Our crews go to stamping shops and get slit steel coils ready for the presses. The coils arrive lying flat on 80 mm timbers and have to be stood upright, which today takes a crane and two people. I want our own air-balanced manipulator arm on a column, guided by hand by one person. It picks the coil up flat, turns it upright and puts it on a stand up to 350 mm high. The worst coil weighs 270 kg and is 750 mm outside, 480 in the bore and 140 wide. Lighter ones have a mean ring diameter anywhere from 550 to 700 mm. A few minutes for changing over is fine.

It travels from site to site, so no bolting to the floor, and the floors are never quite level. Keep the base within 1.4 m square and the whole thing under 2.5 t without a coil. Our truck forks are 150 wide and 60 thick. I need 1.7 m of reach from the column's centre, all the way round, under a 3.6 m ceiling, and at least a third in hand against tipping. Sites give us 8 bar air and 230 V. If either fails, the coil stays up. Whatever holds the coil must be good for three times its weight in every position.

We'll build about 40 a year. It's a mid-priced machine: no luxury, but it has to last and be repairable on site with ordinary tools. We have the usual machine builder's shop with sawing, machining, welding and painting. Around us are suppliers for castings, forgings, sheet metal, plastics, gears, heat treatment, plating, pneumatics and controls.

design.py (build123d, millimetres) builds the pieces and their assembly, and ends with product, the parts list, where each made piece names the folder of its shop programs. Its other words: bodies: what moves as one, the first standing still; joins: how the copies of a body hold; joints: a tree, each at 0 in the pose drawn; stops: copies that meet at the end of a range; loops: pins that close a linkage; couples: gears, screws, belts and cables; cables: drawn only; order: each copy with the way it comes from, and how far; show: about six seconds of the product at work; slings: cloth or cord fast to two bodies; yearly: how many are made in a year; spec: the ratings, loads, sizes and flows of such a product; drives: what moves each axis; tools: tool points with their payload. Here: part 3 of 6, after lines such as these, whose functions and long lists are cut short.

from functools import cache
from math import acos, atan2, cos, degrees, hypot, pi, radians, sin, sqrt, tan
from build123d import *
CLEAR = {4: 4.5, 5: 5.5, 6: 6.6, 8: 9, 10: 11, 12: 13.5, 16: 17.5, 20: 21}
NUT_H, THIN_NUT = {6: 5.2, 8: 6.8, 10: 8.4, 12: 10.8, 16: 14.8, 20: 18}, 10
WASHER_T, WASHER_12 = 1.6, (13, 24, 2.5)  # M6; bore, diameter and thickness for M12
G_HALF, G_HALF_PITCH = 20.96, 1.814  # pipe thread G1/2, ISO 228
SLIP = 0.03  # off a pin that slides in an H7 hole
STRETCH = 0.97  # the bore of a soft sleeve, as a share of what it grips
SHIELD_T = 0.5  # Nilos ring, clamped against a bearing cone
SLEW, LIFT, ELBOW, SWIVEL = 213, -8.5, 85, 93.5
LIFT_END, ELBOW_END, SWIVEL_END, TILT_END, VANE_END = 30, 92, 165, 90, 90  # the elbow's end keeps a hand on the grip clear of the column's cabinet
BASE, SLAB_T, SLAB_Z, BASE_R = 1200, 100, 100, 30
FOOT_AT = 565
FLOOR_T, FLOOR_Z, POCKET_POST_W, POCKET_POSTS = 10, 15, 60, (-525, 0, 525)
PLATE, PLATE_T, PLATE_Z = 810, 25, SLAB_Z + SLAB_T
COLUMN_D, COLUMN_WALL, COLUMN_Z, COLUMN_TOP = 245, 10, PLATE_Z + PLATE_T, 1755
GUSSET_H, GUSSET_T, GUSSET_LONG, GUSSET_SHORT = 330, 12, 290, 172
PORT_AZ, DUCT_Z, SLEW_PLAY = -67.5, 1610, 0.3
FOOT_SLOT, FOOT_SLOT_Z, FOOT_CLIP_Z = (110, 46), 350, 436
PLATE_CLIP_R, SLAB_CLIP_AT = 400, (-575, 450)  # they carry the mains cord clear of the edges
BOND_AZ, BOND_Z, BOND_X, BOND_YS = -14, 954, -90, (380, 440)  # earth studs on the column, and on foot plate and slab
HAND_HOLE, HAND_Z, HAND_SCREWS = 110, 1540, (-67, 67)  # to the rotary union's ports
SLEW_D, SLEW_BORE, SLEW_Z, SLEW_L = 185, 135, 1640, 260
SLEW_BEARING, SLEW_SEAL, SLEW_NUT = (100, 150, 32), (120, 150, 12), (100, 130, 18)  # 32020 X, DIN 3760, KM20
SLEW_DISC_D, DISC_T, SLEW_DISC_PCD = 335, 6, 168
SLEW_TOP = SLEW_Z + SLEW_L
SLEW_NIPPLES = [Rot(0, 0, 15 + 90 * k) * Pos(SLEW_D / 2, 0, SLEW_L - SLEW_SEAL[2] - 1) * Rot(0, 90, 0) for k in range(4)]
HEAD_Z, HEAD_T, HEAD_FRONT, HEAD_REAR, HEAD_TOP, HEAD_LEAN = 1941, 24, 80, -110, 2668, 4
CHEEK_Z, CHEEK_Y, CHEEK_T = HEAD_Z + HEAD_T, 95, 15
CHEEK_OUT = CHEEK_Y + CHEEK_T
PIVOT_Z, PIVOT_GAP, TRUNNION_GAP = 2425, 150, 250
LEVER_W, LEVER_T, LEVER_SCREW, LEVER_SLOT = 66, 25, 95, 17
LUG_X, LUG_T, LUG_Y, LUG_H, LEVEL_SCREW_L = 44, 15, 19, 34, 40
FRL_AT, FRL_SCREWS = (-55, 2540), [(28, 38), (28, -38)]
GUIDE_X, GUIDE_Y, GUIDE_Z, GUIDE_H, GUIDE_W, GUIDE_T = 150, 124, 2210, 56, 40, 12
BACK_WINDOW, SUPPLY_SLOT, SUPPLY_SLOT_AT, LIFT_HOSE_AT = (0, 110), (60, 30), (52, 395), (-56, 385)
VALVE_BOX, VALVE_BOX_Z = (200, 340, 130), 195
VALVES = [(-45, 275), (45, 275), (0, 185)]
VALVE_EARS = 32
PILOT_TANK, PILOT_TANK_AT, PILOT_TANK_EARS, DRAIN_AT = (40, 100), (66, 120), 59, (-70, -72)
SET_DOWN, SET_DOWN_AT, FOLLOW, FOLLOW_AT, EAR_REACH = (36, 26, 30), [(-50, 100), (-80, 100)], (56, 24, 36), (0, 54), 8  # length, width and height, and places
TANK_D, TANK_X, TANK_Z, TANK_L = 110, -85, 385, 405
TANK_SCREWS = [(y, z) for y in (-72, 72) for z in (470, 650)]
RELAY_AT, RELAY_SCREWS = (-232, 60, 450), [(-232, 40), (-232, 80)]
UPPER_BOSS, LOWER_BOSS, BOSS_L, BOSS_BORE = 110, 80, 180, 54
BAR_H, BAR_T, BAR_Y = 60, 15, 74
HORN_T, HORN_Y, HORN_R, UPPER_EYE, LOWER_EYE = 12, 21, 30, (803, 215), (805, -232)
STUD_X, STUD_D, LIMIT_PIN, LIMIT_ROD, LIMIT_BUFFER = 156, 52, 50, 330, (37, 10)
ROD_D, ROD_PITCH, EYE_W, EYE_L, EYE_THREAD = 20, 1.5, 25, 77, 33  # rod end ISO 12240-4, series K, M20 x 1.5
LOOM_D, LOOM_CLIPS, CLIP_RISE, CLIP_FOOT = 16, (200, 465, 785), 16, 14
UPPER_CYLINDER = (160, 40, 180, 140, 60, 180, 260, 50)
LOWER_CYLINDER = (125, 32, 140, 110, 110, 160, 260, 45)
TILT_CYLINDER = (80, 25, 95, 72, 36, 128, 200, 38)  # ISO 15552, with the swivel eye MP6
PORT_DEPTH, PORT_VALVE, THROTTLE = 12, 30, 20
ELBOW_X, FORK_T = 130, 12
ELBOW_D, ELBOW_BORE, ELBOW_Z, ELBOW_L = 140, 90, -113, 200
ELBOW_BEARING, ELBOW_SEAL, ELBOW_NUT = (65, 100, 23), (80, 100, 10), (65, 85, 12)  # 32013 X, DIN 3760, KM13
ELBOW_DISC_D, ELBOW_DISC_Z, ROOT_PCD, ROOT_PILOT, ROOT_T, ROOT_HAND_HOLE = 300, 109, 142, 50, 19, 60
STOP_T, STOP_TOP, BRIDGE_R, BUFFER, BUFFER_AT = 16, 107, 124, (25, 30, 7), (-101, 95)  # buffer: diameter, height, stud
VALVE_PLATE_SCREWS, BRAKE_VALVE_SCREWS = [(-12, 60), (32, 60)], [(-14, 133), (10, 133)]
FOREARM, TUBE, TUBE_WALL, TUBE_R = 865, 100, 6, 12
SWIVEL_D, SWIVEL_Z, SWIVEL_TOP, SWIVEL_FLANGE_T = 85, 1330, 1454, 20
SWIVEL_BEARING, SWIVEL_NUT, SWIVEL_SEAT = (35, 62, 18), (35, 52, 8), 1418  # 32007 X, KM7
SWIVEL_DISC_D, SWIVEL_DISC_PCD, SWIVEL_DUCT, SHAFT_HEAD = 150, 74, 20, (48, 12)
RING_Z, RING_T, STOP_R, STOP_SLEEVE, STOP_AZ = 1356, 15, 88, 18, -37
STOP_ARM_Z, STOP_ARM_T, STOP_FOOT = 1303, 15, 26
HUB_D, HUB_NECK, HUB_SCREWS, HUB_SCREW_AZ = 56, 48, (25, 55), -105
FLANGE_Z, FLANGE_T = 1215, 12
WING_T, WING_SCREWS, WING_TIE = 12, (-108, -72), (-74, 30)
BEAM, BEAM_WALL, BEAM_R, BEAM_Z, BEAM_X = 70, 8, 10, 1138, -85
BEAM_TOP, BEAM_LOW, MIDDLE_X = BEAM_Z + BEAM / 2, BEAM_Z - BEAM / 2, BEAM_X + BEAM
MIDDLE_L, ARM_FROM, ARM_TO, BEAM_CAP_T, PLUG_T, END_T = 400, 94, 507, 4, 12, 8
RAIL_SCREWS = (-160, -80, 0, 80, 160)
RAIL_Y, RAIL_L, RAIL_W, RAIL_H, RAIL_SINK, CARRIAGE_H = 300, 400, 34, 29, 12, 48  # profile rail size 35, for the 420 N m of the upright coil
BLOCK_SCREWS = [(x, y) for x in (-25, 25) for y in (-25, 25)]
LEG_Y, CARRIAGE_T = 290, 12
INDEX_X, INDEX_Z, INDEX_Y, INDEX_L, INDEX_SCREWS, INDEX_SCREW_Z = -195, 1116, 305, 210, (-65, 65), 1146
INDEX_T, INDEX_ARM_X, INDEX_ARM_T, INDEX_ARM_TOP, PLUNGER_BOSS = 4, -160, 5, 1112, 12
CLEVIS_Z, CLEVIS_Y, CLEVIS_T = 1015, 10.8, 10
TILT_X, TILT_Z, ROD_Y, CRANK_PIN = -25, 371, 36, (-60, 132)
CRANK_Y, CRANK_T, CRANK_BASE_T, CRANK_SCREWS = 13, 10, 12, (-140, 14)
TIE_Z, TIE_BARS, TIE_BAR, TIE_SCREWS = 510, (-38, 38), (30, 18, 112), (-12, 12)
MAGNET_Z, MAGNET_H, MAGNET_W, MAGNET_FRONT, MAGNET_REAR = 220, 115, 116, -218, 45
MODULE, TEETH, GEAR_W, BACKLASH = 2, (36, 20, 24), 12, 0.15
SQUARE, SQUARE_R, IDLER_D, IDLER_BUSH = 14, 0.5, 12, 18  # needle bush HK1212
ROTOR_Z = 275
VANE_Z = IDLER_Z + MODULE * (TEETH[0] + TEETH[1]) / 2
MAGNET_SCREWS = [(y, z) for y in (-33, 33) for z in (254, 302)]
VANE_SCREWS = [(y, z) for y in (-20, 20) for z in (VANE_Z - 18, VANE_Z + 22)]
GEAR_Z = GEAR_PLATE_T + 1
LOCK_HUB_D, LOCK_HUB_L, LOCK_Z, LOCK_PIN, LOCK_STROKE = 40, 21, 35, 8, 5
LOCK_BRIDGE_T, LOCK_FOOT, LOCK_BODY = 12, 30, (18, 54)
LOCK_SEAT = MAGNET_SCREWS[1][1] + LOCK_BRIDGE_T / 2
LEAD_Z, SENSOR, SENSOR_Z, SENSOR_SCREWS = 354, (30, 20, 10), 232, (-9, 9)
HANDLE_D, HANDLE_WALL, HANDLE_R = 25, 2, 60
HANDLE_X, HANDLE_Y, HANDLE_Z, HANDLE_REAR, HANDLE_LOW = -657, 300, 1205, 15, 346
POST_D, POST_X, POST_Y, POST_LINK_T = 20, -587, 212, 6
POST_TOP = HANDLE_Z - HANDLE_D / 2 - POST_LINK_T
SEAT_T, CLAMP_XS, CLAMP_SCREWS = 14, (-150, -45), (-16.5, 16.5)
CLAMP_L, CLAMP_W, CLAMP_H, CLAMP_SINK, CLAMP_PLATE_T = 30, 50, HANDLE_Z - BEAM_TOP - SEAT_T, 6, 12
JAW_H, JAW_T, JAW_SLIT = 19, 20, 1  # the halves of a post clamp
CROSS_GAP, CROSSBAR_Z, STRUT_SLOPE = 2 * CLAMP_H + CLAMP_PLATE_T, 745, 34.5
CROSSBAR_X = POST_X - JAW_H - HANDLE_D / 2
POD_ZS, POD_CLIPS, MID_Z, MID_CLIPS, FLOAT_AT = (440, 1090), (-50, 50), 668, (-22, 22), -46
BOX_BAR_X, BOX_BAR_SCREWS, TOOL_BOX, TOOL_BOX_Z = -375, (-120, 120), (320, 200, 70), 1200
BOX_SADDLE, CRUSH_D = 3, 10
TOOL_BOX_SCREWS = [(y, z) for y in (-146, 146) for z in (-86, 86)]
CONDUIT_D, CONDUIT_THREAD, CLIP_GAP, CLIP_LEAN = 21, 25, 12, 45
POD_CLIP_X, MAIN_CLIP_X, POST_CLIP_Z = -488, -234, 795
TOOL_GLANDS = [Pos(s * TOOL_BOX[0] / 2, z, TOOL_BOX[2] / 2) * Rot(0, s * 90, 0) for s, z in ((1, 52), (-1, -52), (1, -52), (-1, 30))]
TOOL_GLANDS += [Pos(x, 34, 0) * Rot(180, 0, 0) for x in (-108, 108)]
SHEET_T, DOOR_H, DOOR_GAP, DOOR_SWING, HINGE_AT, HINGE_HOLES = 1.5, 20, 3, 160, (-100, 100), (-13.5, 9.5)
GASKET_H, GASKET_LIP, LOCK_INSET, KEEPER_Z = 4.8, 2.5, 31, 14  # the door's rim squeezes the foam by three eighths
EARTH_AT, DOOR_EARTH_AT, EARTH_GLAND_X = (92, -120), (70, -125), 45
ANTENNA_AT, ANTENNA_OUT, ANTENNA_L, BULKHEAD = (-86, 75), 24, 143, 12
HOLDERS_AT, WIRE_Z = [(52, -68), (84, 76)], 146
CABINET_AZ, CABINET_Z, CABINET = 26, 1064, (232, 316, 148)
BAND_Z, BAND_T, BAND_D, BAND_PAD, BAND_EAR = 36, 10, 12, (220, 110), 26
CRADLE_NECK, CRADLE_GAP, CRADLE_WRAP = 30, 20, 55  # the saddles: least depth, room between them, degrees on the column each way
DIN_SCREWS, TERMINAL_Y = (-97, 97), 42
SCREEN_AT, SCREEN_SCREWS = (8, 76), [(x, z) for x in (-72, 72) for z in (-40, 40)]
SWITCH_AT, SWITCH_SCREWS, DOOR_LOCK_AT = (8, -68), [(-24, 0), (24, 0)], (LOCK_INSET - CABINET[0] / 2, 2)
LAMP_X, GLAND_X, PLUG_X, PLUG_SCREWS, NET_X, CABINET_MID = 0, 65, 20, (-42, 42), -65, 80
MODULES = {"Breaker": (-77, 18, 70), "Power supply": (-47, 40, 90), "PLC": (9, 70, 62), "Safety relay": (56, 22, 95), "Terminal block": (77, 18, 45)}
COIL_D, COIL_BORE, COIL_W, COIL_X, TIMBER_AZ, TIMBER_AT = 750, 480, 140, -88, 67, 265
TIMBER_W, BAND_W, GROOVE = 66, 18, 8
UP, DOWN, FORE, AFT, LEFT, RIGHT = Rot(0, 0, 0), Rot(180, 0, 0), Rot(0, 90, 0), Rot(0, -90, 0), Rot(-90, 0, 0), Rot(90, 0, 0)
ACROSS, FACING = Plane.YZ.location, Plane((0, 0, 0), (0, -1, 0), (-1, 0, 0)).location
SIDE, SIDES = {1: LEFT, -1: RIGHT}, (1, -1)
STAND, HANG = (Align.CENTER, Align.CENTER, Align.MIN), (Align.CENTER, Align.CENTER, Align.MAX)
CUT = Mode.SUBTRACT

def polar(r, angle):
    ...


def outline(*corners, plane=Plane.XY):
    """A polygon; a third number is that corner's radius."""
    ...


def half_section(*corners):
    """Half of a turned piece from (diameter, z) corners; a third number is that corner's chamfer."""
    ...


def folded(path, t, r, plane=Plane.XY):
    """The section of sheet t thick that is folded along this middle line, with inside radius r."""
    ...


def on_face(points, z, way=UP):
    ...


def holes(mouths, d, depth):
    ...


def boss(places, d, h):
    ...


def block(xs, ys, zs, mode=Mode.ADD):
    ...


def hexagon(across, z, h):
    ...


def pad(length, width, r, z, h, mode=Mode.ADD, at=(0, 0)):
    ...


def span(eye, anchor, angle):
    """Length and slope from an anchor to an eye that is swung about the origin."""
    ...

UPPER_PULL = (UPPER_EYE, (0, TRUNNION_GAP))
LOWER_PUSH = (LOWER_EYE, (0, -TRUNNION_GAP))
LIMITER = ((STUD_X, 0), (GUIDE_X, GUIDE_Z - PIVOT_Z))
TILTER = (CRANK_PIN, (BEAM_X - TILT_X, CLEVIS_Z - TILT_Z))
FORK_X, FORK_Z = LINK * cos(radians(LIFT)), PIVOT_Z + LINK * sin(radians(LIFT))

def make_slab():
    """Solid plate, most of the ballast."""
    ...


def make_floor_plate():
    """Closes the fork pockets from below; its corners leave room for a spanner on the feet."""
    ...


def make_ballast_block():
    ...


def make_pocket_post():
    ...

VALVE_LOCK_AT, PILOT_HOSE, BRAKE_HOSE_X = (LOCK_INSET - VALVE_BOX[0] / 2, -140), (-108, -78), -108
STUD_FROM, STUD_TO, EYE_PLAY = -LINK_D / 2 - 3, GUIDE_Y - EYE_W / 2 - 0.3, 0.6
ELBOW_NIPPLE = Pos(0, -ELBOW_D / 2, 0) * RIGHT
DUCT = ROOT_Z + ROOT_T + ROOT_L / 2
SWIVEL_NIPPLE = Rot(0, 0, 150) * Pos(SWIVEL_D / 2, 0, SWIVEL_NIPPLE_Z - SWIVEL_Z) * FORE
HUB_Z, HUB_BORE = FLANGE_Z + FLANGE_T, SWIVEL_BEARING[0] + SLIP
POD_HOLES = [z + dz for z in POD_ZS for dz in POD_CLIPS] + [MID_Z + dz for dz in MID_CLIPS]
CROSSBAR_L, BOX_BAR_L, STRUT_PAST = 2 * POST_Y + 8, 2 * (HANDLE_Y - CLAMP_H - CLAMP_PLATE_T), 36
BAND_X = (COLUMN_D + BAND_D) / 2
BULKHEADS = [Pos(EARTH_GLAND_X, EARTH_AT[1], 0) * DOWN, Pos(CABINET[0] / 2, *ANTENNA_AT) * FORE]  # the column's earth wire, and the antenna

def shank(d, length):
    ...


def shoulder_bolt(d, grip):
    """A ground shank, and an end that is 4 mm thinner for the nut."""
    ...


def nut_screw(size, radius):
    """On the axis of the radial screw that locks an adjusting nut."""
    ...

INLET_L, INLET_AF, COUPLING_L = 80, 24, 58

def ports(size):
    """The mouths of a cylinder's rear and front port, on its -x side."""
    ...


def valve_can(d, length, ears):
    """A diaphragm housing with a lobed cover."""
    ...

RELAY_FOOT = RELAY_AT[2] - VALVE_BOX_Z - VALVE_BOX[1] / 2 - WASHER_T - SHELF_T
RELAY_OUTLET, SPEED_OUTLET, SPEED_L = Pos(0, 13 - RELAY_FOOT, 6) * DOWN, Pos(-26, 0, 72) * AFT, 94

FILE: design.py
def relay_valve():
    """Its axis is z, and it stands on a foot at -y; the silencer points to +x, the inlet's elbow to +y and the outlet to -z."""
    with BuildPart() as valve:
        valve_can(88, 120, 4)
        block((-24, 24), (-RELAY_FOOT, 0), (20, 80))
        boss([Pos(20, -RELAY_FOOT + 16, 62) * FORE], 22, 62)
        boss([Pos(-20, -RELAY_FOOT + 18, z) * AFT for z in (29, 71)], 12, 14)
        boss([Pos(-20, -RELAY_FOOT + 18, 50) * AFT], 24, 48)
        boss([Pos(-56, -RELAY_FOOT + 18, 50) * LEFT], 22, 28)
        boss([RELAY_OUTLET * DOWN], 25, 14)
        holes([RELAY_OUTLET], G_HALF, PORT_DEPTH)
        holes([Pos(0, -RELAY_FOOT, y - RELAY_AT[1] + 50) * RIGHT for _, y in RELAY_SCREWS], 6, 14)
    return valve.part


def speed_valve():
    """An angle throttle in the relay's outlet; the pilot on its end opens a full-bore bypass."""
    with BuildPart() as valve:
        shank(G_HALF, PORT_DEPTH - 2)
        hexagon(27, 0, 10)
        revolve(half_section((0, 10), (32, 10, 1), (32, SPEED_L - 6, 2), (9, SPEED_L - 6), (9, SPEED_L), (0, SPEED_L)), Axis.Z)
        boss([SPEED_OUTLET * DOWN], 22, 20)
    return valve.part


def reservoir():
    r = TANK_D / 2
    with BuildPart() as tank:
        with BuildSketch(Plane.XZ):
            add(outline((0, 0), (r, 0, 36), (r, TANK_L, 36), (0, TANK_L)))
            add(outline((0, 3), (r - 3, 3, 33), (r - 3, TANK_L - 3, 33), (0, TANK_L - 3)), mode=CUT)
        revolve(axis=Axis.Z)
        for z in (40, TANK_L - 44):
            revolve(half_section((TANK_D - 2, z), (TANK_D + 3, z), (TANK_D + 3, z + 4), (TANK_D - 2, z + 4)), Axis.Z)
        for z in sorted({z for _, z in TANK_SCREWS}):
            block((-TANK_X - 4, -TANK_X), (-84, 84), (z - TANK_Z - 14, z - TANK_Z + 14))
            block((r - 2, -TANK_X), (-10, 10), (z - TANK_Z - 14, z - TANK_Z + 14))
        holes([Pos(-TANK_X - 4, y, z - TANK_Z) * AFT for y, z in TANK_SCREWS], CLEAR[6], 4)
        boss([Pos(0, 0, TANK_L - 2), Pos(0, 0, 2) * DOWN], 22, 12)
        boss([Pos(0, r - 2, 60) * LEFT], 22, 12)  # inlet
        boss([Pos(0, 2 - r, 60) * RIGHT], 12, 10)  # control air, well above the condensate
        boss([Pos(2 - r, 0, 230) * AFT], 24, 50)  # to the relay, by an elbow
        boss([Pos(-r - 36, 0, 230) * DOWN], 22, 28)
        holes([Pos(0, 0, TANK_L + 10)], 12, 14)
    return tank.part


def safety_valve():
    with BuildPart() as valve:
        shank(12, 9)
        hexagon(17, 0, 9)
        revolve(half_section((0, 9), (14, 9), (14, 20), (6, 22), (6, 28, 1), (0, 28)), Axis.Z)
        with Locations((0, 0, 34)):
            Torus(9, 1, rotation=(90, 0, 0))  # pull ring
    return valve.part


def drain_cock():
    """Drains the reservoir, and vents it for service."""
    with BuildPart() as cock:
        shank(16, 14)
        hexagon(21, 0, 6)
        boss([Pos(0, 0, 6)], 16, 22)
        boss([Pos(0, 0, 17) * FORE], 8, 14)
        block((12, 16), (-4, 4), (7, 30))
        holes([Pos(0, 0, 28)], 6, 8)
    return cock.part


def pilot_tank():
    """Holds the relay's pilot pressure while a coil is carried; z = 0 on the cabinet's back, its axis along y."""
    d, length = PILOT_TANK
    with BuildPart() as tank:
        pad(20, 2 * PILOT_TANK_EARS + 14, 4, 0, 4)
        boss([Pos(0, -length / 2, d / 2 + 2) * LEFT], d, length)
        holes(on_face([(0, s * PILOT_TANK_EARS) for s in SIDES], 4), CLEAR[6], 4)
    return tank.part


FRL_Y, FILTER_X, FRL_INLET = 32, -84, 41


def service_unit():
    """Shut-off valve, filter and regulator on one bracket; y = 0 on the cheek."""
    with BuildPart() as unit:
        block((10, 38), (0, 3), (-48, 48))
        block((10, 26), (0, FRL_Y), (-14, 14))
        pad(52, 46, 6, -24, 48, at=(0, FRL_Y))
        pad(56, 52, 8, -26, 56, at=(FILTER_X, FRL_Y))
        boss([Pos(FILTER_X - 42, FRL_Y, 0) * FORE], 22, 178)
        boss([Pos(FRL_INLET, FRL_Y, 0) * DOWN], 20, 22)
        pad(14, 48, 3, -22, 44, at=(-41, FRL_Y))
        boss([Pos(0, FRL_Y, -72)], 16, 50)
        boss([Pos(FILTER_X, FRL_Y, 28)], 42, 24)
        boss([Pos(FILTER_X, FRL_Y, 50)], 32, 36)
        boss([Pos(FILTER_X, FRL_Y + 24, 2) * LEFT], 36, 12)
        holes([Pos(x, 3, z) * LEFT for x, z in FRL_SCREWS], CLEAR[6], 3)
    return unit.part


def shut_off_knob():
    with BuildPart() as knob:
        boss([Pos(0, 0, 0)], 32, 16)
        pad(36, 14, 4, 16, 22)
    return knob.part


def filter_bowl():
    with BuildPart() as bowl:
        revolve(half_section((0, 0), (40, 0), (40, -30), (34, -32), (32, -88, 6), (16, -92), (14, -116), (0, -116)), Axis.Z)
    return bowl.part


def panel_valve(knob):
    """A precision regulator, or without the knob the selector valve block."""
    with BuildPart() as valve:
        pad(2 * VALVE_EARS + 16, 22, 5, 0, 4)
        pad(48, 48, 5, 0, 50)
        boss([Pos(0, s * 24, 26) * SIDE[s] for s in SIDES], 12, 8)
        boss([Pos(0, 0, 50)], 34 if knob else 22, 44 if knob else 30)
        holes(on_face([(s * VALVE_EARS, 0) for s in SIDES], 4), CLEAR[6], 4)
    return valve.part


def eared_block(size):
    """A pressure switch or a small valve block, along x, with a screw at each end."""
    length, width, height = size
    with BuildPart() as unit:
        pad(length + 4 * EAR_REACH, 16, 4, 0, 4)
        pad(length, width, 3, 0, height)
        holes(on_face([(s * (length / 2 + EAR_REACH), 0) for s in SIDES], 4), CLEAR[6], 4)
    return unit.part


def brake_valve():
    with BuildPart() as valve:
        pad(68, 22, 3, 0, 20, at=(-14, 0))
        boss([Pos(-48, 0, 10) * AFT], 12, 14)
        holes(on_face([(x, 0) for x, _ in BRAKE_VALVE_SCREWS], 20), CLEAR[4], 20)
    return valve.part


KNUCKLE = 3.5


def hinge_half(moves):
    """The leaf on the cabinet with the pin, or the flap on the door; x = 0 in the gap between them."""
    hand, hole = (1, HINGE_HOLES[1]) if moves else (-1, HINGE_HOLES[0])
    with BuildPart() as half:
        block((hand * (KNUCKLE + 0.3), hole + hand * 8), (-20, 20), (0, 2))
        for low, high in [(-10, 10)] if moves else [(-20, -10.1), (10.1, 20)]:
            block((hand, hand * (KNUCKLE + 1)), (low, high), (0, 2))
            boss([Pos(0, low, KNUCKLE) * LEFT], 2 * KNUCKLE, high - low)
        holes([Pos(0, 20, KNUCKLE) * LEFT], 3.06, 40) if moves else boss([Pos(0, -20, KNUCKLE) * LEFT], 3, 40)
        holes([Pos(hole, 0, 2)], CLEAR[4], 2)
    return half.part


LOCK_GRIP, CAM_T = DOOR_H + DOOR_GAP + KEEPER_Z, 4


def door_lock():
    with BuildPart() as lock:
        shank(16, LOCK_GRIP - 1)
        pad(26, 32, 5, 0, 6)
        holes([Pos(0, 0, 6)], 11.06, LOCK_GRIP + 5)
    return lock.part


def lock_insert():
    with BuildPart() as insert:
        revolve(half_section((0, -LOCK_GRIP), (11, -LOCK_GRIP), (11, 6), (18, 6), (18, 11, 1), (0, 11)), Axis.Z)
        pad(7.9, 7.9, 1, 0.5 - LOCK_GRIP - CAM_T, CAM_T)
        block((-1.5, 1.5), (-6, 6), (7, 11), CUT)
        holes([Pos(0, 0, 0.5 - LOCK_GRIP - CAM_T) * DOWN], 5, 10)
    return insert.part


def lock_cam():
    with BuildPart() as cam:
        with BuildSketch():
            with Locations((-9, 0)):
                SlotCenterToCenter(18, 16)
            Rectangle(8, 8, mode=CUT)
        extrude(amount=CAM_T)
        for s in SIDES:  # ramps that draw the door onto its gasket
            extrude(outline((s * 1, CAM_T), (s * 8, 1), (s * 8, CAM_T), plane=Plane.YZ.offset(-8)), amount=20, dir=(-1, 0, 0), mode=CUT)
    return cam.part


def door_gasket(size):
    """z = 0 on the cabinet's rim; drawn at its free height."""
    with BuildPart() as gasket:
        block(*[(-v / 2 - GASKET_LIP, v / 2 + GASKET_LIP) for v in size[:2]], (0, GASKET_H))
        for y in HINGE_AT:
            block((size[0] / 2, size[0]), (y - 21, y + 21), (0, GASKET_H), CUT)
        block(*[(SHEET_T - v / 2, v / 2 - SHEET_T) for v in size[:2]], (-8, 0))
        block(*[(6 - v / 2, v / 2 - 6) for v in size[:2]], (-8, GASKET_H), CUT)
    return gasket.part


def wire_holder():
    """z = 0 on the door; the wires run along x through its tie."""
    reach = CABINET[2] + DOOR_GAP + DOOR_H - SHEET_T - WIRE_Z
    with BuildPart() as holder:
        pad(20, 28, 3, 0, 2)
        block((-3, 3), (-4, 4), (0, reach - 3.5))
        with BuildSketch(Plane.YZ):
            with Locations((0, reach)):
                SlotOverall(25, 9)
                SlotOverall(22, 6, mode=CUT)
        extrude(amount=3, both=True)
    return holder.part


def earth_stud():
    with BuildPart() as stud:
        revolve(half_section((0, 0), (11, 0), (11, 2), (6, 2), (6, 14, 0.6), (0, 14)), Axis.Z)
    return stud.part


def stop_sleeve():
    with BuildPart() as bumper:
        revolve(half_section((12 * STRETCH, 0), (STOP_SLEEVE, 0), (STOP_SLEEVE, 60, 2), (0, 60), (0, 55), (12 * STRETCH, 55)), Axis.Z)
    return bumper.part


def elbow_buffer():
    d, height, stud = BUFFER
    with BuildPart() as buffer:
        shank(8, stud)
        revolve(half_section((0, 0), (d, 0), (d, height, 2), (0, height)), Axis.Z)
    return buffer.part


RAIL_SIDE = [(RAIL_W / 2, -10), (RAIL_W / 2 - 5, -14), (RAIL_W / 2 - 5, -18), (RAIL_W / 2, -22), (RAIL_W / 2, -RAIL_H)]


def profile_rail():
    """z = 0 on the beam's underside."""
    half = [(RAIL_W / 2, 0), *RAIL_SIDE]
    with BuildPart() as rail:
        extrude(outline(*half, *[(-x, z) for x, z in half[::-1]], plane=Plane.XZ), amount=RAIL_L / 2, both=True)
        mouths = on_face([(0, y) for y in RAIL_SCREWS], -RAIL_H, DOWN)
        holes(mouths, CLEAR[8], RAIL_H)
        holes(mouths, 14, RAIL_SINK)
    return rail.part


def rail_block():
    groove = [(x + 0.05, z - 0.05 * (z == -RAIL_H)) for x, z in RAIL_SIDE[::-1]]
    half = [*groove, (RAIL_W / 2 + 0.05, -7.5), (35, -7.5), (35, -CARRIAGE_H)]
    with BuildPart() as carriage:
        extrude(outline(*half, *[(-x, z) for x, z in half[::-1]], plane=Plane.XZ), amount=56, both=True)
        for s in SIDES:  # the end caps stand back from the steel body
            for x in SIDES:
                block((x * 33.5, x * 35), (s * 41, s * 56), (-CARRIAGE_H, 0), CUT)
            block((-35, 35), (s * 41, s * 56), (-CARRIAGE_H, 1.5 - CARRIAGE_H), CUT)
            seal_screws = [Pos(x * 26, s * 56, -32) * SIDE[s] for x in SIDES]
            holes(seal_screws, 7, 2.5)
            boss([screw * DOWN for screw in seal_screws], 5.5, 2.5)
        holes(on_face(BLOCK_SCREWS, -CARRIAGE_H, DOWN), 8, 12)
    return carriage.part


def index_plunger():
    """z = 0 under its boss; the pin stands in the index angle."""
    top = PLUNGER_BOSS + INDEX_ARM_T
    with BuildPart() as plunger:
        revolve(half_section((0, -26), (25, -26, 4), (25, -18, 2), (13, -15), (13, -6), (12, -6), (12, top), (8, top), (8, top + 11, 1), (0, top + 11)), Axis.Z)
        hexagon(17, -6, 6)
    return plunger.part


MAGNET_L = MAGNET_REAR - MAGNET_FRONT


def magnet_section(plane):
    half = [(22, MAGNET_Z), (MAGNET_W / 2, MAGNET_Z, 2), (MAGNET_W / 2, MAGNET_Z + 84, 4), (30, MAGNET_Z + MAGNET_H, 4)]
    return outline((0, MAGNET_Z + 10), *half, *[(-x, *rest) for x, *rest in half[::-1]], plane=plane)


def magnet_body():
    """z = 0 on its front face and the body behind it; y from the floor."""
    with BuildPart() as body:
        extrude(magnet_section(Plane.XY), amount=-MAGNET_L)
        for s in SIDES:  # the rating plates lie sunk in its sides
            block((s * (MAGNET_W / 2 - 0.8), s * MAGNET_W / 2), (MAGNET_Z + 5, MAGNET_Z + 80), (-4, 4 - MAGNET_L), CUT)
        holes([Pos(0, ROTOR_Z, -12)], 60, MAGNET_L - 24)
        holes([Pos(0, ROTOR_Z, 0)], 20.05, 12)
        holes(on_face(MAGNET_SCREWS, 0), 6, 11)
        holes([Pos(0, MAGNET_Z + MAGNET_H, MAGNET_FRONT - x) * LEFT for x in CRANK_SCREWS], 12, 22)
    return body.part


def magnet_cap():
    with BuildPart() as cap:
        extrude(magnet_section(Plane.XY.offset(-MAGNET_L)), amount=-15)
        holes(on_face(MAGNET_SCREWS, -MAGNET_L - 15, DOWN), 11, 4)
    return cap.part


def drive_square(length=GEAR_W):
    """The shaft end that carries a gear."""
    boss([Pos(0, 0, -14)], 20, 14 + GEAR_Z)
    pad(SQUARE - 2 * SLIP, SQUARE - 2 * SLIP, 2 * SQUARE_R, GEAR_Z, length)
    holes([Pos(0, 0, GEAR_Z + length)], 6, 14)


def magnet_rotor():
    with BuildPart() as rotor:
        boss([Pos(0, 0, -12.2) * DOWN], 59.6, MAGNET_L - 24.4)
        drive_square(GEAR_W + LOCK_HUB_L)
    return rotor.part


LOCK_REACH = LOCK_SEAT - ROTOR_Z - LOCK_HUB_D / 2 - 0.05


def lock_body():
    """z = 0 on the bridge; a spring drives its pin toward -z, and air draws it back."""
    d, length = LOCK_BODY
    with BuildPart() as body:
        shank(16, LOCK_BRIDGE_T)
        boss([UP], d, length)
        holes([DOWN * Pos(0, 0, LOCK_BRIDGE_T)], LOCK_PIN + 0.06, LOCK_BRIDGE_T + 20)
        holes([Pos(0, 0, 26 + 0.1)], 14, 6 + LOCK_STROKE + 0.1)
    return body.part


def lock_pin():
    with BuildPart() as piece:
        revolve(half_section((0, -LOCK_REACH), (LOCK_PIN, -LOCK_REACH, 0.8), (LOCK_PIN, 20), (13.9, 20), (13.9, 26), (0, 26)), Axis.Z)
    return piece.part


def coil_sensor():
    """It looks toward -y."""
    with BuildPart() as sensor:
        pad(*SENSOR[:2], 2, 0, SENSOR[2])
        holes(on_face([(x, 3) for x in SENSOR_SCREWS], SENSOR[2]), CLEAR[4], SENSOR[2])
    return sensor.part


VANE_W, VANE_R, VANE_ELBOW = 58, 92, 18
VANE_SWITCH = (34, 22, 10)  # the end switch on the back of the housing
VANE_PORTS = [Pos(s * 53, -5, 15 - VANE_W) * Rot(0, 0, 90 + s * 45) for s in SIDES]  # the corners of the hose elbows; x points into the flank
VANE_SOCKETS = [port * Pos(0, 0, -VANE_ELBOW) * DOWN for port in VANE_PORTS]


def vane_sector(r, hub, spread, z):
    with BuildSketch(Plane.XY.offset(z)) as sketch:
        with BuildLine():
            Polyline(polar(r, 90 + spread), (0, -hub), polar(r, 90 - spread))
            ThreePointArc(polar(r, 90 - spread), (0, r), polar(r, 90 + spread))
        make_face()
        fillet(sketch.vertices().group_by(Axis.Y)[-1], 10)
        Circle(hub + 1)
    return sketch.sketch

def vane_housing():
    """Two ribbed shells with a bolted rim; z = 0 on the mounting face, the body behind it."""
    with BuildPart() as housing:
        extrude(vane_sector(VANE_R + 5, 31, 57, -VANE_W + 6), amount=VANE_W - 12, dir=(0, 0, 1))
        fillet(housing.edges().group_by(Axis.Z)[0] + housing.edges().group_by(Axis.Z)[-1], 6)
        extrude(vane_sector(VANE_R + 14, 36, 58, -VANE_W / 2 - 6), amount=12, dir=(0, 0, 1))
        boss([Pos(0, 0, -VANE_W)], 72, VANE_W)
        for angle in range(42, 139, 24):
            extrude(Rot(0, 0, angle) * outline((30, 0), (VANE_R - 14, -1), (VANE_R + 9, -16), (VANE_R + 9, 16 - VANE_W), (VANE_R - 14, 1 - VANE_W), (30, -VANE_W), plane=Plane.XZ), amount=2, both=True)
        rim_screws = [polar(VANE_R + 11, a) for a in range(54, 127, 24)] + [(s * 62, 26) for s in SIDES]
        boss(on_face(rim_screws, -VANE_W / 2 - 11), 12, 22)
        holes(on_face(rim_screws, 11 - VANE_W / 2) + on_face(rim_screws, -VANE_W / 2 - 11, DOWN), 8, 4)
        boss([port * FORE for port in VANE_PORTS], 9, 14)
        boss([port * Pos(12, 0, 0) * FORE for port in VANE_PORTS], 14, 12)
        boss([socket * DOWN for socket in VANE_SOCKETS], 12, VANE_ELBOW + 6)
        pad(*VANE_SWITCH[:2], 3, -VANE_W - VANE_SWITCH[2], VANE_SWITCH[2])
        extrude(vane_sector(VANE_R, 14, 54, -VANE_W + 12), amount=VANE_W - 24, dir=(0, 0, 1), mode=CUT)
        holes([Pos(0, 0, 0)], 20.05, VANE_W - 4)
        holes(on_face([(y, z - VANE_Z) for y, z in VANE_SCREWS], 0), 6, 10)
    return housing.part


def vane():
    with BuildPart() as rotor:
        boss([Pos(0, 0, 4.2 - VANE_W)], 20, VANE_W - 10)
        extrude(Rot(0, 0, 90 - VANE_END / 2) * outline((0, -2), (VANE_R - 3, -2), (VANE_R - 3, 2), (0, 2), plane=Plane.XY.offset(12.1 - VANE_W)), amount=VANE_W - 24.2)
        drive_square()
    return rotor.part


def clamp_half():
    """DIN 3015 shell for a 25 mm tube along x through z = 0; a pair stays 0.8 open, so that the screws squeeze the tube."""
    mouths = on_face([(0, y) for y in CLAMP_SCREWS], CLAMP_H)
    with BuildPart() as shell:
        pad(CLAMP_L, CLAMP_W, 2, 0.4, CLAMP_H - 0.4)
        holes([Pos(CLAMP_L / 2, 0, 0) * FORE], HANDLE_D, CLAMP_L)
        holes(mouths, CLEAR[6], CLAMP_H)
        holes(mouths, 11, CLAMP_SINK)
    return shell.part


POD_W, POD_FLOOR, POD_BACK, POD_FRONT = 66, 14, 30, 26


def pod_seam(length):
    """The base's side of the seam: the lid's corners reach down over it in a curve."""
    end, neck = length / 2 + 1, 15
    with BuildPart() as below:
        extrude(outline((-end, 0), (end, 0), (end, POD_BACK, 18), (-end, POD_BACK, 18), plane=Plane.YZ), amount=POD_W, both=True)
        extrude(outline((-neck, 0), (neck, 0), (neck, POD_BACK, 10), (-neck, POD_BACK, 10), plane=Plane.XZ), amount=end, both=True)
    return below.part


def pod_base(length, clips):
    """z = 0 on the post, y up."""
    with BuildPart() as base:
        pad(POD_W, length, 9, 0, POD_BACK)
        chamfer(base.edges().group_by(Axis.Z)[0], 5)
        pad(POD_W - 6, length - 6, 6, POD_FLOOR, POD_BACK, CUT)
        add(pod_seam(length), mode=Mode.INTERSECT)
        boss([Pos(0, s * (length / 2 - 2), 17) * SIDE[s] for s in SIDES], 22, 20)
        holes([Pos(s * POD_W / 2, 0, 16) * Rot(0, s * 90, 0) for s in SIDES], 18, 0.6)  # knock-outs
        holes(on_face([(0, z) for z in clips], 0, DOWN), 5, 12)
    return base.part


def pod_lid(length, buttons):
    top = POD_BACK + POD_FRONT
    with BuildPart() as lid:
        pad(POD_W, length, 9, POD_FLOOR, top - POD_FLOOR)
        chamfer(lid.edges().group_by(Axis.Z)[-1], 3)
        pad(POD_W - 6, length - 6, 6, POD_FLOOR, top - POD_FLOOR - 5, CUT)
        add(pod_seam(length), mode=CUT)
        for y, s in zip(buttons[::-1], SIDES):  # a legend frame beside each button
            pad(30, 14, 2, top, 1.5, at=(0, y + s * 22.5))
            pad(25, 10, 1, top + 0.5, 1, CUT, (0, y + s * 22.5))
        holes(on_face([(0, y) for y in buttons], top), 22, 5)
        holes(on_face([(x * 24, y * (length / 2 - 9)) for x in SIDES for y in SIDES], top), 7, 2)
    return lid.part


@cache
def push_button(selector=False):
    with BuildPart() as button:
        revolve(half_section((0, -18), (22, -18), (22, 0), (29, 0), (29, 7, 1.5), (23, 7), (23, 10, 1.5), (0, 10)), Axis.Z)
        if selector:
            pad(9, 34, 3, 10, 14)
    return button.part


def pod_clip():
    """A saddle behind the post, whose axis is y."""
    with BuildPart() as clip:
        extrude(outline((-14, -POST_D / 2), (-14, 14, 13), (14, 14, 13), (14, -POST_D / 2), plane=Plane.XZ), amount=6, both=True)
        boss([Pos(0, 0, 8)], 10, 7)
        block((-POST_D / 2, POST_D / 2), (-7, 7), (-POST_D, 0), CUT)
        holes([Pos(0, 7, 0) * LEFT], POST_D, 14)
        holes([Pos(0, 0, 15)], CLEAR[5], 15)
    return clip.part


def box_saddle():
    with BuildPart() as saddle:
        boss([UP], 18, BOX_SADDLE + 4)
        holes([Pos(0, 10, BOX_SADDLE + HANDLE_D / 2) * LEFT], HANDLE_D, 20)
        holes([Pos(0, 0, BOX_SADDLE + 4)], CRUSH_D + 0.2, BOX_SADDLE + 4)
    return saddle.part


def lever_valve():
    """Spring-centred up and down valve; the housing of its switches, with the float button, hangs below."""
    with BuildPart() as valve:
        pad(32, 64, 4, 0, 34)
        pad(28, 32, 3, 0, 26, at=(0, FLOAT_AT))
        boss([Pos(0, FLOAT_AT, 26)], 16, 10)
        revolve(half_section((0, 34), (26, 34), (24, 42), (10, 52), (0, 52)), Axis.Z)
        boss([Pos(16, y, 16) * FORE for y in (-18, 0, 18)], 10, 10)
        holes(on_face([(0, z) for z in MID_CLIPS], 0, DOWN), 5, 12)
    return valve.part


def valve_lever():
    with BuildPart() as lever:
        revolve(half_section((0, 52), (6, 52), (6, 62), (11, 66), (11, 104, 2), (0, 104)), Axis.Z)
    return lever.part


ISLAND_SCREWS, BOX_WALL, BOX_LID = [(-78, 30), (78, 30)], 3, 30


def tool_box():
    """z = 0 on its back, y up."""
    width, height, depth = TOOL_BOX
    fixings = [(y, HANDLE_Z - TOOL_BOX_Z) for y in BOX_BAR_SCREWS]
    with BuildPart() as box:
        pad(width, height, 14, 0, depth)
        pad(width - 2 * BOX_WALL, height - 2 * BOX_WALL, 11, BOX_WALL, depth, CUT)
        boss(on_face(TOOL_BOX_SCREWS, 0), 23, depth)
        boss(on_face(fixings, 0), 16, 20)
        boss(on_face(ISLAND_SCREWS, 0), 16, 16)
        holes(on_face(TOOL_BOX_SCREWS, depth), 5, 16)
        holes(on_face(fixings, 0, DOWN), 6, 17)
        holes(on_face(ISLAND_SCREWS, 16), 5, 12)
        holes(TOOL_GLANDS[:3], CONDUIT_THREAD + 0.5, BOX_WALL)
        holes(TOOL_GLANDS[3:], 20.5, BOX_WALL)
    return box.part


def tool_box_lid():
    width, height, depth = TOOL_BOX
    with BuildPart() as lid:
        pad(width, height, 14, depth, BOX_LID)
        fillet(lid.edges().group_by(Axis.Z)[-1], 5)
        pad(width - 2 * BOX_WALL, height - 2 * BOX_WALL, 11, depth, BOX_LID - 5, CUT)
        for x in SIDES:
            for y in SIDES:  # the screws lie in open recesses
                pad(26, 26, 11, depth, BOX_LID - 4, at=(x * (width / 2 - 14), y * (height / 2 - 14)))
                pad(48, 48, 12, depth + BOX_LID - 20, 20, CUT, (x * width / 2, y * height / 2))
        holes(on_face(TOOL_BOX_SCREWS, depth + BOX_LID), CLEAR[5], BOX_LID)
        holes([Pos(0, 0, depth + BOX_LID)], 22, 5)
    return lid.part


def legend_plate():
    with BuildPart() as plate:
        pad(30, 52, 4, 0, 1.5, at=(0, 11))
        pad(24, 16, 1, 1, 0.5, CUT, (0, 26))
        holes([Pos(0, 0, 1.5)], 22, 1.5)
    return plate.part


def valve_island():
    with BuildPart() as island:
        pad(176, 30, 3, 0, 6)
        pad(140, 60, 3, 0, 26)
        for k in range(-3, 3):
            block((22 * k + 2, 22 * k + 20), (-36, 36), (26, 50))
        holes(on_face([(x, 0) for x, _ in ISLAND_SCREWS], 6), CLEAR[5], 6)
    return island.part


BAND_L = COLUMN_D / 2 + CRADLE_NECK + BAND_T + 22


def u_bolt():
    with BuildPart() as bolt:
        with BuildLine():
            Line((BAND_X, -BAND_L), (BAND_X, 0))
            ThreePointArc((BAND_X, 0), (0, BAND_X), (-BAND_X, 0))
            Line((-BAND_X, 0), (-BAND_X, -BAND_L))
        with BuildSketch(Plane((BAND_X, -BAND_L, 0), z_dir=(0, 1, 0))):
            Circle(BAND_D / 2)
        sweep()
    return bolt.part


def din_rail():
    """EN 60715, 35 x 7.5."""
    half = [(13.5, 0), (13.5, 6.5), (17.5, 6.5), (17.5, 7.5), (12.5, 7.5), (12.5, 1)]
    with BuildPart() as rail:
        extrude(outline(*half, *[(-y, z) for y, z in half[::-1]], plane=Plane.YZ), amount=106, both=True)
        holes(on_face([(x, 0) for x in DIN_SCREWS], 1), CLEAR[6], 1)
    return rail.part


def din_module(name):
    """Two sprung hooks snap over the rail's flanges."""
    _, width, depth = MODULES[name]
    hook = [(16.4, 7.5), (16.4, 24), (17.6, 24), (17.6, 6.45), (16.9, 6.45), (17.8, 4), (19, 4), (19, 24), (20.5, 24)]
    half = [*hook, (20.5, 3), (TERMINAL_Y, 3), (TERMINAL_Y, 0.65 * depth), (23, 0.65 * depth), (23, depth)]
    with BuildPart() as module:
        extrude(outline(*half, *[(-y, z) for y, z in half[::-1]], plane=Plane.YZ), amount=width / 2, both=True)
    return module.part


def touch_panel():
    with BuildPart() as panel:
        pad(158, 118, 4, 0, 8)
        pad(127, 101, 2, -34, 34)
        pad(122, 72, 1, 7, 1, CUT, (0, 3))
        holes(on_face(SCREEN_SCREWS, 0, DOWN), 4, 7.2)
    return panel.part


def touch_glass():
    with BuildPart() as glass:
        pad(122, 72, 1, 7, 1, at=(0, 3))
    return glass.part


def switch_body():
    with BuildPart() as body:
        pad(64, 64, 5, 0, 9)
        boss([DOWN], 30, 46)
        holes(on_face(SWITCH_SCREWS, 0, DOWN), 4, 7.5)
    return body.part


def switch_knob():
    with BuildPart() as knob:
        revolve(half_section((0, 9), (50, 9), (48, 22, 3), (0, 22)), Axis.Z)
        pad(12, 48, 4, 22, 14)
    return knob.part


def signal_lamp():
    with BuildPart() as lamp:
        shank(20, 24)
        revolve(outline((0, 0), (16, 0), (16, 24, 12), (0, 24), plane=Plane.XZ), Axis.Z)
    return lamp.part


def antenna():
    """z = 0 on the cabinet's wall; its rod stands along y."""
    with BuildPart() as aerial:
        shank(BULKHEAD, 10)
        hexagon(16, 0, 4)
        boss([UP], 11, ANTENNA_OUT)
        revolve(Pos(0, 0, ANTENNA_OUT) * LEFT * half_section((0, -8), (13, -8, 2), (13, 12), (15, 14), (15, ANTENNA_L, 3), (0, ANTENNA_L)), Axis((0, 0, ANTENNA_OUT), (0, 1, 0)))
    return aerial.part


def mains_socket():
    with BuildPart() as socket:
        pad(96, 40, 4, 0, 8)
        pad(74, 40, 4, 8, 16)
        boss([DOWN], 35, 12)
        extrude(folded([(-38, 0), (-38, 25), (38, 25), (38, 0)], 4, 2, Plane.XY.offset(12)), amount=10)  # locking lever
        holes(on_face([(x, 0) for x in PLUG_SCREWS], 0, DOWN), 4, 7)
    return socket.part


def mains_plug():
    with BuildPart() as plug:
        pad(70, 36, 5, 24, 18)
        revolve(half_section((0, 42), (30, 42), (30, 58), (24, 60), (22, 74, 3), (0, 74)), Axis.Z)
    return plug.part


def coil():
    """Slit steel strip with its bands."""
    with BuildPart() as ring:
        revolve(half_section((COIL_BORE, 0), (COIL_D, 0), (COIL_D, 60), (COIL_D + 2, 60), (COIL_D + 2, 90), (COIL_D, 90), (COIL_D, COIL_W), (COIL_BORE, COIL_W)), Axis.Z)
        inside, outside = COIL_BORE / 2, COIL_D / 2
        for angle in (20, 214):
            extrude(Rot(0, 0, angle) * outline((inside - 1, 0), (outside + 2, 0), (outside + 2, COIL_W + 1), (inside - 1, COIL_W + 1), plane=Plane.XZ), amount=BAND_W / 2, both=True)
            extrude(Rot(0, 0, angle) * outline((outside, 55), (outside + 5, 55), (outside + 5, 95), (outside, 95), plane=Plane.XZ), amount=BAND_W / 2 + 2, both=True)  # its seal
        extrude(Rot(0, 0, 200) * outline((outside - 1, 57), (outside + 5, 57), (outside + 5, 93), (outside - 1, 93), plane=Plane.XZ), amount=20, both=True)  # the seal of the band round its rim
        near, far, low = TIMBER_AT - TIMBER_W / 2, TIMBER_AT + TIMBER_W / 2, COIL_W - MAGNET_Z + GROOVE
        with BuildSketch(Plane.XZ, mode=Mode.PRIVATE) as band:
            add(outline((inside - 1, COIL_W + 1), (outside + 2, COIL_W + 1), (outside + 2, -1), (far + 1, low - 1), (near - 1, low - 1), (near - 1, 1), (inside - 1, 12)))
            add(outline((inside + 1, 10), (outside - 1, 10), (outside - 1, -1), (far, low), (near, low), (near, 0)), mode=CUT)
        for s in SIDES:
            extrude(Rot(0, 0, TIMBER_AZ + s * 90) * band.sketch, amount=BAND_W / 2, both=True)
    return ring.part


def timber():
    with BuildPart() as beam:
        Box(COIL_D, TIMBER_W, MAGNET_Z - COIL_W, align=STAND)
        Box(BAND_W + 0.2, TIMBER_W, GROOVE, align=STAND, mode=CUT)
    return beam.part




def aimed(frame, linkage, angle):
    """At a linkage's anchor, with z toward its eye."""
    x, z = linkage[1]
    return frame * Pos(x, 0, z) * Rot(0, 90 - span(*linkage, angle)[1], 0)


def pair(frame, inner, t):
    """Two upright plates, one on each side of y = 0."""
    return [frame * Pos(0, y, 0) * RIGHT for y in (inner + t, -inner)]


def ends(frame, y):
    """Facing outward, one on each side."""
    return [frame * Pos(0, s * y, 0) * SIDE[s] for s in SIDES]


def across(frame, length):
    """Along y and centred."""
    return frame * Pos(0, -length / 2, 0) * LEFT


WORLD = Location()
PORT, UNIT = Rot(0, 0, PORT_AZ), Rot(0, 0, PORT_AZ + 90)
HEAD = Rot(0, 0, SLEW)
BACK = HEAD * Pos(HEAD_REAR, 0, CHEEK_Z) * Rot(0, HEAD_LEAN, 0)
PIVOT = HEAD * Pos(0, 0, PIVOT_Z)
UPPER, LOWER = (PIVOT * Pos(0, 0, z) * Rot(0, -LIFT, 0) for z in (0, -PIVOT_GAP))
FORK = HEAD * Pos(FORK_X, 0, FORK_Z)
HOUSING = FORK * Pos(ELBOW_X, 0, 0)
SPINDLE = HOUSING * Rot(0, 0, ELBOW)
ARM = SPINDLE * Pos(0, 0, -FORK_Z)
NECK = ARM * Pos(FOREARM, 0, 0)
TOOL = NECK * Rot(0, 0, SWIVEL)
LEGS = [TOOL * Pos(0, s * LEG_Y, 0) for s in SIDES]
HINGES = [leg * Pos(TILT_X, 0, TILT_Z) for leg in LEGS]
MAGNETS = [leg * Pos(MAGNET_FRONT, 0, 0) * FACING for leg in LEGS]
PULLER, PUSHER = aimed(PIVOT, UPPER_PULL, LIFT), aimed(PIVOT, LOWER_PUSH, LIFT)
PULL_EYE, PUSH_EYE = PULLER * Pos(0, 0, span(*UPPER_PULL, LIFT)[0]), PUSHER * Pos(0, 0, span(*LOWER_PUSH, LIFT)[0])
GUIDE = aimed(PIVOT * Pos(0, GUIDE_Y, 0), LIMITER, LIFT)
LIMIT_EYE = GUIDE * Pos(0, 0, span(*LIMITER, LIFT)[0]) * DOWN
TILTERS = [aimed(hinge, TILTER, 0) * Rot(0, 0, 180) for hinge in HINGES]
CRANK_EYES = [tilter * Pos(0, 0, span(*TILTER, 0)[0]) for tilter in TILTERS]
STRUT = TOOL * Pos(CROSSBAR_X, 0, CROSSBAR_Z) * Rot(0, 90 - STRUT_SLOPE, 0) * Pos(CROSS_GAP, 0, 0)
VALVE_CAB = BACK * Pos(0, 0, VALVE_BOX_Z) * FACING
BAR = Rot(0, 0, CABINET_AZ) * Pos(0, -COLUMN_D / 2 - CRADLE_NECK, CABINET_Z) * RIGHT
CAB = BAR * Pos(0, 0, BAND_T)
CABINETS = [(CAB, CABINET), (VALVE_CAB, VALVE_BOX)]
PANEL, VALVE_PANEL = (cab * Pos(0, 0, size[2] + DOOR_GAP + DOOR_H) for cab, size in CABINETS)
BOX = TOOL * Pos(BOX_BAR_X - HANDLE_D / 2 - BOX_SADDLE, 0, TOOL_BOX_Z) * FACING
FRL = HEAD * Pos(FRL_AT[0], CHEEK_OUT, FRL_AT[1])
RELAY = BACK * Pos(*RELAY_AT) * LEFT * Rot(0, 0, 180) * Pos(0, 0, -50)
SPEED = RELAY * RELAY_OUTLET
BLOCKER = PIVOT * Pos(0, CHEEK_OUT, TRUNNION_GAP) * LEFT * Rot(0, 0, 180)
CALIPERS = [HEAD * Rot(0, 0, 180) * Pos(SLEW_DISC_D / 2, 0, SLEW_TOP + DISC_T / 2), HOUSING * Rot(0, 0, 180) * Pos(ELBOW_DISC_D / 2, 0, ELBOW_DISC_Z + DISC_T / 2),
            TOOL * Rot(0, 0, 180) * Pos(SWIVEL_DISC_D / 2, 0, SWIVEL_Z - DISC_T / 2) * DOWN]

# Places that several pieces share
PINS = [PIVOT, PIVOT * Pos(0, 0, -PIVOT_GAP), FORK, FORK * Pos(0, 0, -PIVOT_GAP)]
NEEDLES = [end * DOWN for pin_at in PINS for end in ends(pin_at, BOSS_L / 2)]
PIN_CAPS = [end for pin_at, y in zip(PINS, 2 * [CHEEK_OUT + LEVER_T] + 2 * [CHEEK_Y + FORK_T]) for end in ends(pin_at, y)]
TRUNNIONS = [PIVOT * Pos(0, 0, s * TRUNNION_GAP) for s in SIDES]
TRUNNION_CAPS = ends(TRUNNIONS[0], CHEEK_OUT)[1:] + ends(TRUNNIONS[1], CHEEK_OUT)
HORN_EYES = [UPPER * Pos(x, 0, z) for x, z in (UPPER_EYE, LOWER_EYE)]
STUD = UPPER * Pos(STUD_X, STUD_TO, 0) * LEFT
SMALL_CAPS = [end for eye in HORN_EYES for end in ends(eye, HORN_Y + HORN_T)] + [STUD * Pos(0, 0, EYE_W + EYE_PLAY)]
LOW_NUTS = [span(*LIMITER, -LIFT_END)[0] - GUIDE_H / 2 - k * THIN_NUT for k in (2, 1)]
HIGH_STOP = LIMIT_EYE * Pos(0, 0, span(*LIMITER, LIFT_END)[0] + GUIDE_H / 2)
PORT_VALVES = [PULLER * ports(UPPER_CYLINDER)[1] * Rot(0, 0, 180), PUSHER * ports(LOWER_CYLINDER)[0]]
THROTTLES = [tilter * port * Rot(0, 0, a) for tilter in TILTERS for port, a in zip(ports(TILT_CYLINDER), (0, 180))]
SLEW_RINGS = [Pos(0, 0, SLEW_TOP - SLEW_SEAL[2] - 2 - SLEW_BEARING[2]), Pos(0, 0, SLEW_Z + SLEW_BEARING[2]) * DOWN]
ELBOW_RINGS = [HOUSING * Pos(0, 0, ELBOW_Z + ELBOW_L - ELBOW_SEAL[2] - 2 - ELBOW_BEARING[2]), HOUSING * Pos(0, 0, ELBOW_Z + ELBOW_BEARING[2]) * DOWN]
NUTS = [Pos(0, 0, SLEW_Z - SHIELD_T - SLEW_NUT[2]), SPINDLE * Pos(0, 0, ELBOW_Z - SHIELD_T - ELBOW_NUT[2])]
NUT_SCREWS = [place * nut_screw(size, size[0] / 2 + 10) for place, size in zip(NUTS, (SLEW_NUT, ELBOW_NUT))]
SWIVEL_RINGS = [NECK * Pos(0, 0, SWIVEL_SEAT), NECK * Pos(0, 0, SWIVEL_Z + SWIVEL_BEARING[2]) * DOWN]
STOP_RING, STOP_ARM = TOOL * Rot(0, 0, STOP_AZ + 180) * Pos(0, 0, RING_Z), TOOL * Rot(0, 0, STOP_AZ) * Pos(0, 0, STOP_ARM_Z)
HUB = TOOL * Rot(0, 0, HUB_SCREW_AZ) * Pos(0, 0, HUB_Z)
TAB_WASHER = HUB * Pos(0, 0, -FLANGE_T) * DOWN
NIPPLES = [UNIT * Pos(0, 0, SLEW_Z) * place for place in SLEW_NIPPLES] + [HOUSING * ELBOW_NIPPLE, NECK * Pos(0, 0, SWIVEL_Z) * SWIVEL_NIPPLE]
BEAM_AXIS = TOOL * Pos(BEAM_X, 0, BEAM_Z)
CLEVISES, CRANKS = [leg * Pos(BEAM_X, 0, CLEVIS_Z) for leg in LEGS], [hinge * Pos(CRANK_PIN[0], 0, CRANK_PIN[1]) for hinge in HINGES]
LEG_BOLTS = {"Clevis": (CLEVISES, 16, 2 * (CLEVIS_Y + CLEVIS_T)), "Tilt": (HINGES, ROD_D, 2 * ROD_Y + EYE_W), "Crank": (CRANKS, ROD_D, 2 * (CRANK_Y + CRANK_T))}
BOLT_PLAY = 0.5  # each shank is this much longer than its fork, so that the nut can't pinch it
LEG_WASHERS = [ends(place, grip / 2 + BOLT_PLAY)[0] for places, _, grip in LEG_BOLTS.values() for place in places]
PLUNGERS = [leg * Pos(INDEX_X, 0, INDEX_ARM_TOP - INDEX_ARM_T - PLUNGER_BOSS) for leg in LEGS]
ROD_FEET = [hinge * Pos(0, s * ROD_Y, 0) for hinge in HINGES for s in SIDES]
TIES = [leg * Pos(TILT_X, 0, TIE_Z + z) for leg in LEGS for z in TIE_BARS]
TIE_PLATES = [leg * Pos(TILT_X - TIE_BAR[0] / 2, 0, TIE_Z) * FACING for leg in LEGS]
GEAR_ENDS = [magnet * Pos(0, y, GEAR_Z + GEAR_W + hub) for magnet in MAGNETS for y, hub in ((VANE_Z, 0), (ROTOR_Z, LOCK_HUB_L))]
MAGNET_LOCKS = [magnet * Pos(0, LOCK_SEAT, LOCK_Z) * LEFT for magnet in MAGNETS]
BOX_BAR, CROSSBAR = TOOL * Pos(BOX_BAR_X, 0, HANDLE_Z), TOOL * Pos(CROSSBAR_X, 0, CROSSBAR_Z)
BAR_CLAMPS, CROSS_CLAMPS = ends(BOX_BAR, HANDLE_Y), [STRUT * FORE, STRUT * Pos(-CROSS_GAP, 0, 0) * AFT * Rot(0, 0, 90)]
CLAMPS = [TOOL * Pos(x, s * HANDLE_Y, HANDLE_Z) for s in SIDES for x in CLAMP_XS] + BAR_CLAMPS + CROSS_CLAMPS
POSTS = [TOOL * Pos(POST_X, s * POST_Y, 0) for s in SIDES]
POST_AZ = degrees(atan2(HANDLE_Y - POST_Y, POST_X - HANDLE_X))
POST_CLAMPS = [post * Pos(0, 0, CROSSBAR_Z) * way * Rot(0, 0, a) * Pos(0, 0, -JAW_T / 2) for a in (0, 180) for post, way in zip(POSTS, (UP, DOWN))]
PODS = [post * Pos(-POST_D / 2, 0, z) * FACING for post in POSTS for z in POD_ZS]
LEVER_POD, SELECTOR_POD = (post * Pos(-POST_D / 2, 0, MID_Z) * FACING for post in POSTS)
POD_L, SHORT_POD_L, POD_BUTTONS = 126, 74, (-30, 6)
CLIPS = [post * Pos(0, 0, z) * ACROSS for post in POSTS for z in POD_HOLES]
HINGE_PLACES = [cab * Pos(size[0] / 2, y, size[2] + DOOR_GAP / 2) * FORE * Rot(0, 0, 180) for cab, size in CABINETS for y in HINGE_AT]
LOCKS = [PANEL * Pos(*DOOR_LOCK_AT, 0), VALVE_PANEL * Pos(*VALVE_LOCK_AT, 0)]
EARTHS = [CAB * Pos(*EARTH_AT, SHEET_T), PANEL * Pos(*DOOR_EARTH_AT, -SHEET_T) * DOWN]
BONDS = [Rot(0, 0, BOND_AZ) * Pos(COLUMN_D / 2, 0, BOND_Z) * FORE] + [Pos(BOND_X, y, z) for y, z in zip(BOND_YS, (COLUMN_Z, PLATE_Z))]
EARTH_GLAND, ANTENNA = (CAB * place for place in BULKHEADS)
FOOT_SLOTS = [PORT * Rot(0, 0, a) * Pos(0, 0, FOOT_SLOT_Z) for a in (0, 180)]
DUCT_GROMMETS = [PORT * Pos(COLUMN_D / 2, 0, DUCT_Z) * FORE, ARM * Pos(TUBE / 2 - TUBE_WALL, 0, DUCT) * AFT, TOOL * Pos(0, 0, BEAM_TOP), TOOL * Pos(MIDDLE_X, -MIDDLE_L / 2 - BEAM_CAP_T, BEAM_Z) * RIGHT,
                 BACK * Pos(0, *LIFT_HOSE_AT) * AFT]
INLET = Pos(-215, -300, COLUMN_Z + INLET_AF / 2) * Rot(0, 0, 35) * FORE * Rot(0, 0, 90)
HAND_COVER, COUPLING = PORT * Rot(0, 0, 180) * Pos(0, 0, HAND_Z), NECK * Pos(0, 0, SWIVEL_TOP + 20)
MAINS_CLIPS = [PORT * Pos(COLUMN_D / 2, 0, FOOT_CLIP_Z + CLIP_FOOT) * FORE, PORT * Pos(-PLATE_CLIP_R, 0, COLUMN_Z), Pos(*SLAB_CLIP_AT, PLATE_Z)]
HOSE_CLIPS = [LOWER * Pos(x, BAR_Y + BAR_T / 2, BAR_H / 2) for x in LOOM_CLIPS]
HANDLE_CLIPS = [TOOL * Pos(x, s * HANDLE_Y, HANDLE_Z) * FORE * Rot(0, 0, 180 + s * CLIP_LEAN) for x, s in ((POD_CLIP_X, 1), (POD_CLIP_X, -1), (MAIN_CLIP_X, -1))]
POST_CLIPS = [post * Pos(0, 0, POST_CLIP_Z) for post in POSTS]
ROOF = [CAB * Pos(x, CABINET[1] / 2, CABINET_MID) * LEFT for x in (GLAND_X, LAMP_X)]
FLOOR = [CAB * Pos(x, -CABINET[1] / 2, CABINET_MID) * RIGHT for x in (NET_X, PLUG_X)]
BOX_GLANDS = [BOX * place for place in TOOL_GLANDS]
VALVE_PLACES = [VALVE_CAB * Pos(-y, z - VALVE_BOX_Z, SHEET_T) for y, z in VALVES]
SET_DOWNS = [VALVE_CAB * Pos(-y, z - VALVE_BOX_Z, SHEET_T) * Rot(0, 0, 90) for y, z in SET_DOWN_AT]
FOLLOWER = VALVE_CAB * Pos(-FOLLOW_AT[0], FOLLOW_AT[1] - VALVE_BOX_Z, SHEET_T)
DIN = CAB * Pos(0, BAND_Z, SHEET_T)
COIL = TOOL * Pos(COIL_X, 0, MAGNET_Z - COIL_W)


def at(places, piece):
    return [place * piece for place in places]


def spread(frame, points, z, piece, way=UP):
    return [frame * place * piece for place in on_face(points, z, way)]


def on_each(frames, points, z, piece, way=UP):
    return [copy for frame in frames for copy in spread(frame, points, z, piece, way)]


def lifted(frames, z, piece, way=UP):
    return on_each(frames, [(0, 0)], z, piece, way)


def leg_bolts(name):
    places, d, grip = LEG_BOLTS[name]
    return at([ends(place, grip / 2)[1] for place in places], shoulder_bolt(d, grip + BOLT_PLAY))


if __name__ == "__main__":
    quarters = [Rot(0, 0, 90 * k) * Pos(0, -FOOT_AT, FLOOR_Z) for k in range(4)]
    gussets = [Rot(0, 0, 45 * k) * Pos(COLUMN_D / 2, GUSSET_T / 2, COLUMN_Z) * RIGHT for k in range(8)]
    lugs = [PIVOT * Pos(x + (LUG_T if s < 0 else 0), s * CHEEK_OUT, -PIVOT_GAP) * (ACROSS if s > 0 else FACING) for s in SIDES for x in (LUG_X, -LUG_X - LUG_T)]
    level_at = lambda reach: [PIVOT * Pos(x * reach, s * (CHEEK_OUT + LUG_Y), -PIVOT_GAP) * way for s in SIDES for x, way in ((1, FORE), (-1, AFT))]
    guide_mid = HEAD * Pos(GUIDE_X, GUIDE_Y, GUIDE_Z)
    shelf = BACK * Pos(0, 0, VALVE_BOX_Z + VALVE_BOX[1] / 2 + WASHER_T)
    valve_plate = FORK * Pos(0, CHEEK_Y + FORK_T + 5, 0)
    seats = [TOOL * Pos(0, s * HANDLE_Y, BEAM_TOP) for s in SIDES]
    angles = [TOOL * Pos(0, s * INDEX_Y, INDEX_Z) for s in SIDES]
    rails = [TOOL * Pos(BEAM_X, s * RAIL_Y, BEAM_LOW) for s in SIDES]
    beam_ends, beam_starts = ([end * Rot(0, 0, 180 * k) for k, end in zip((1, 0), ends(BEAM_AXIS, y))] for y in (ARM_TO, ARM_FROM - END_T))
    handle_feet = [TOOL * Pos(HANDLE_X, s * HANDLE_Y, HANDLE_LOW) for s in SIDES]
    post_feet = [post * Pos(0, 0, HANDLE_LOW) for post in POSTS]
    post_links = [post * Pos(0, 0, z) * Rot(0, 0, s * a) for z, a in ((POST_TOP, POST_AZ), (HANDLE_LOW - POST_LINK_T, 180 - POST_AZ)) for s, post in zip(SIDES, POSTS)]
    plugged = [TOOL * Pos(HANDLE_REAR, s * HANDLE_Y, HANDLE_Z) * FORE for s in SIDES] + ends(CROSSBAR, CROSSBAR_L / 2) + [STRUT * Pos(0, 0, -STRUT_PAST) * DOWN]
    box_fixings = [BOX_BAR * Pos(-HANDLE_D / 2 - BOX_SADDLE, y, 0) * FORE for y in BOX_BAR_SCREWS]
    pod_face, wing_tie = POD_BACK + POD_FRONT, TOOL * Pos(WING_TIE[0], 0, HUB_Z + WING_TIE[1])
    assembly = Compound(children=[
        Pos(0, 0, SLAB_Z) * make_slab(),  # Slab-1
        *on_each(quarters, [(x - FLOOR_T / 2, 0) for x in POCKET_POSTS], FLOOR_T, make_pocket_post(), ACROSS),  # Pocket post
        Pos(0, 0, FLOOR_Z + FLOOR_T) * make_ballast_block(),  # Ballast block-1
        Pos(0, 0, FLOOR_Z) * make_floor_plate(),  # Floor plate-1
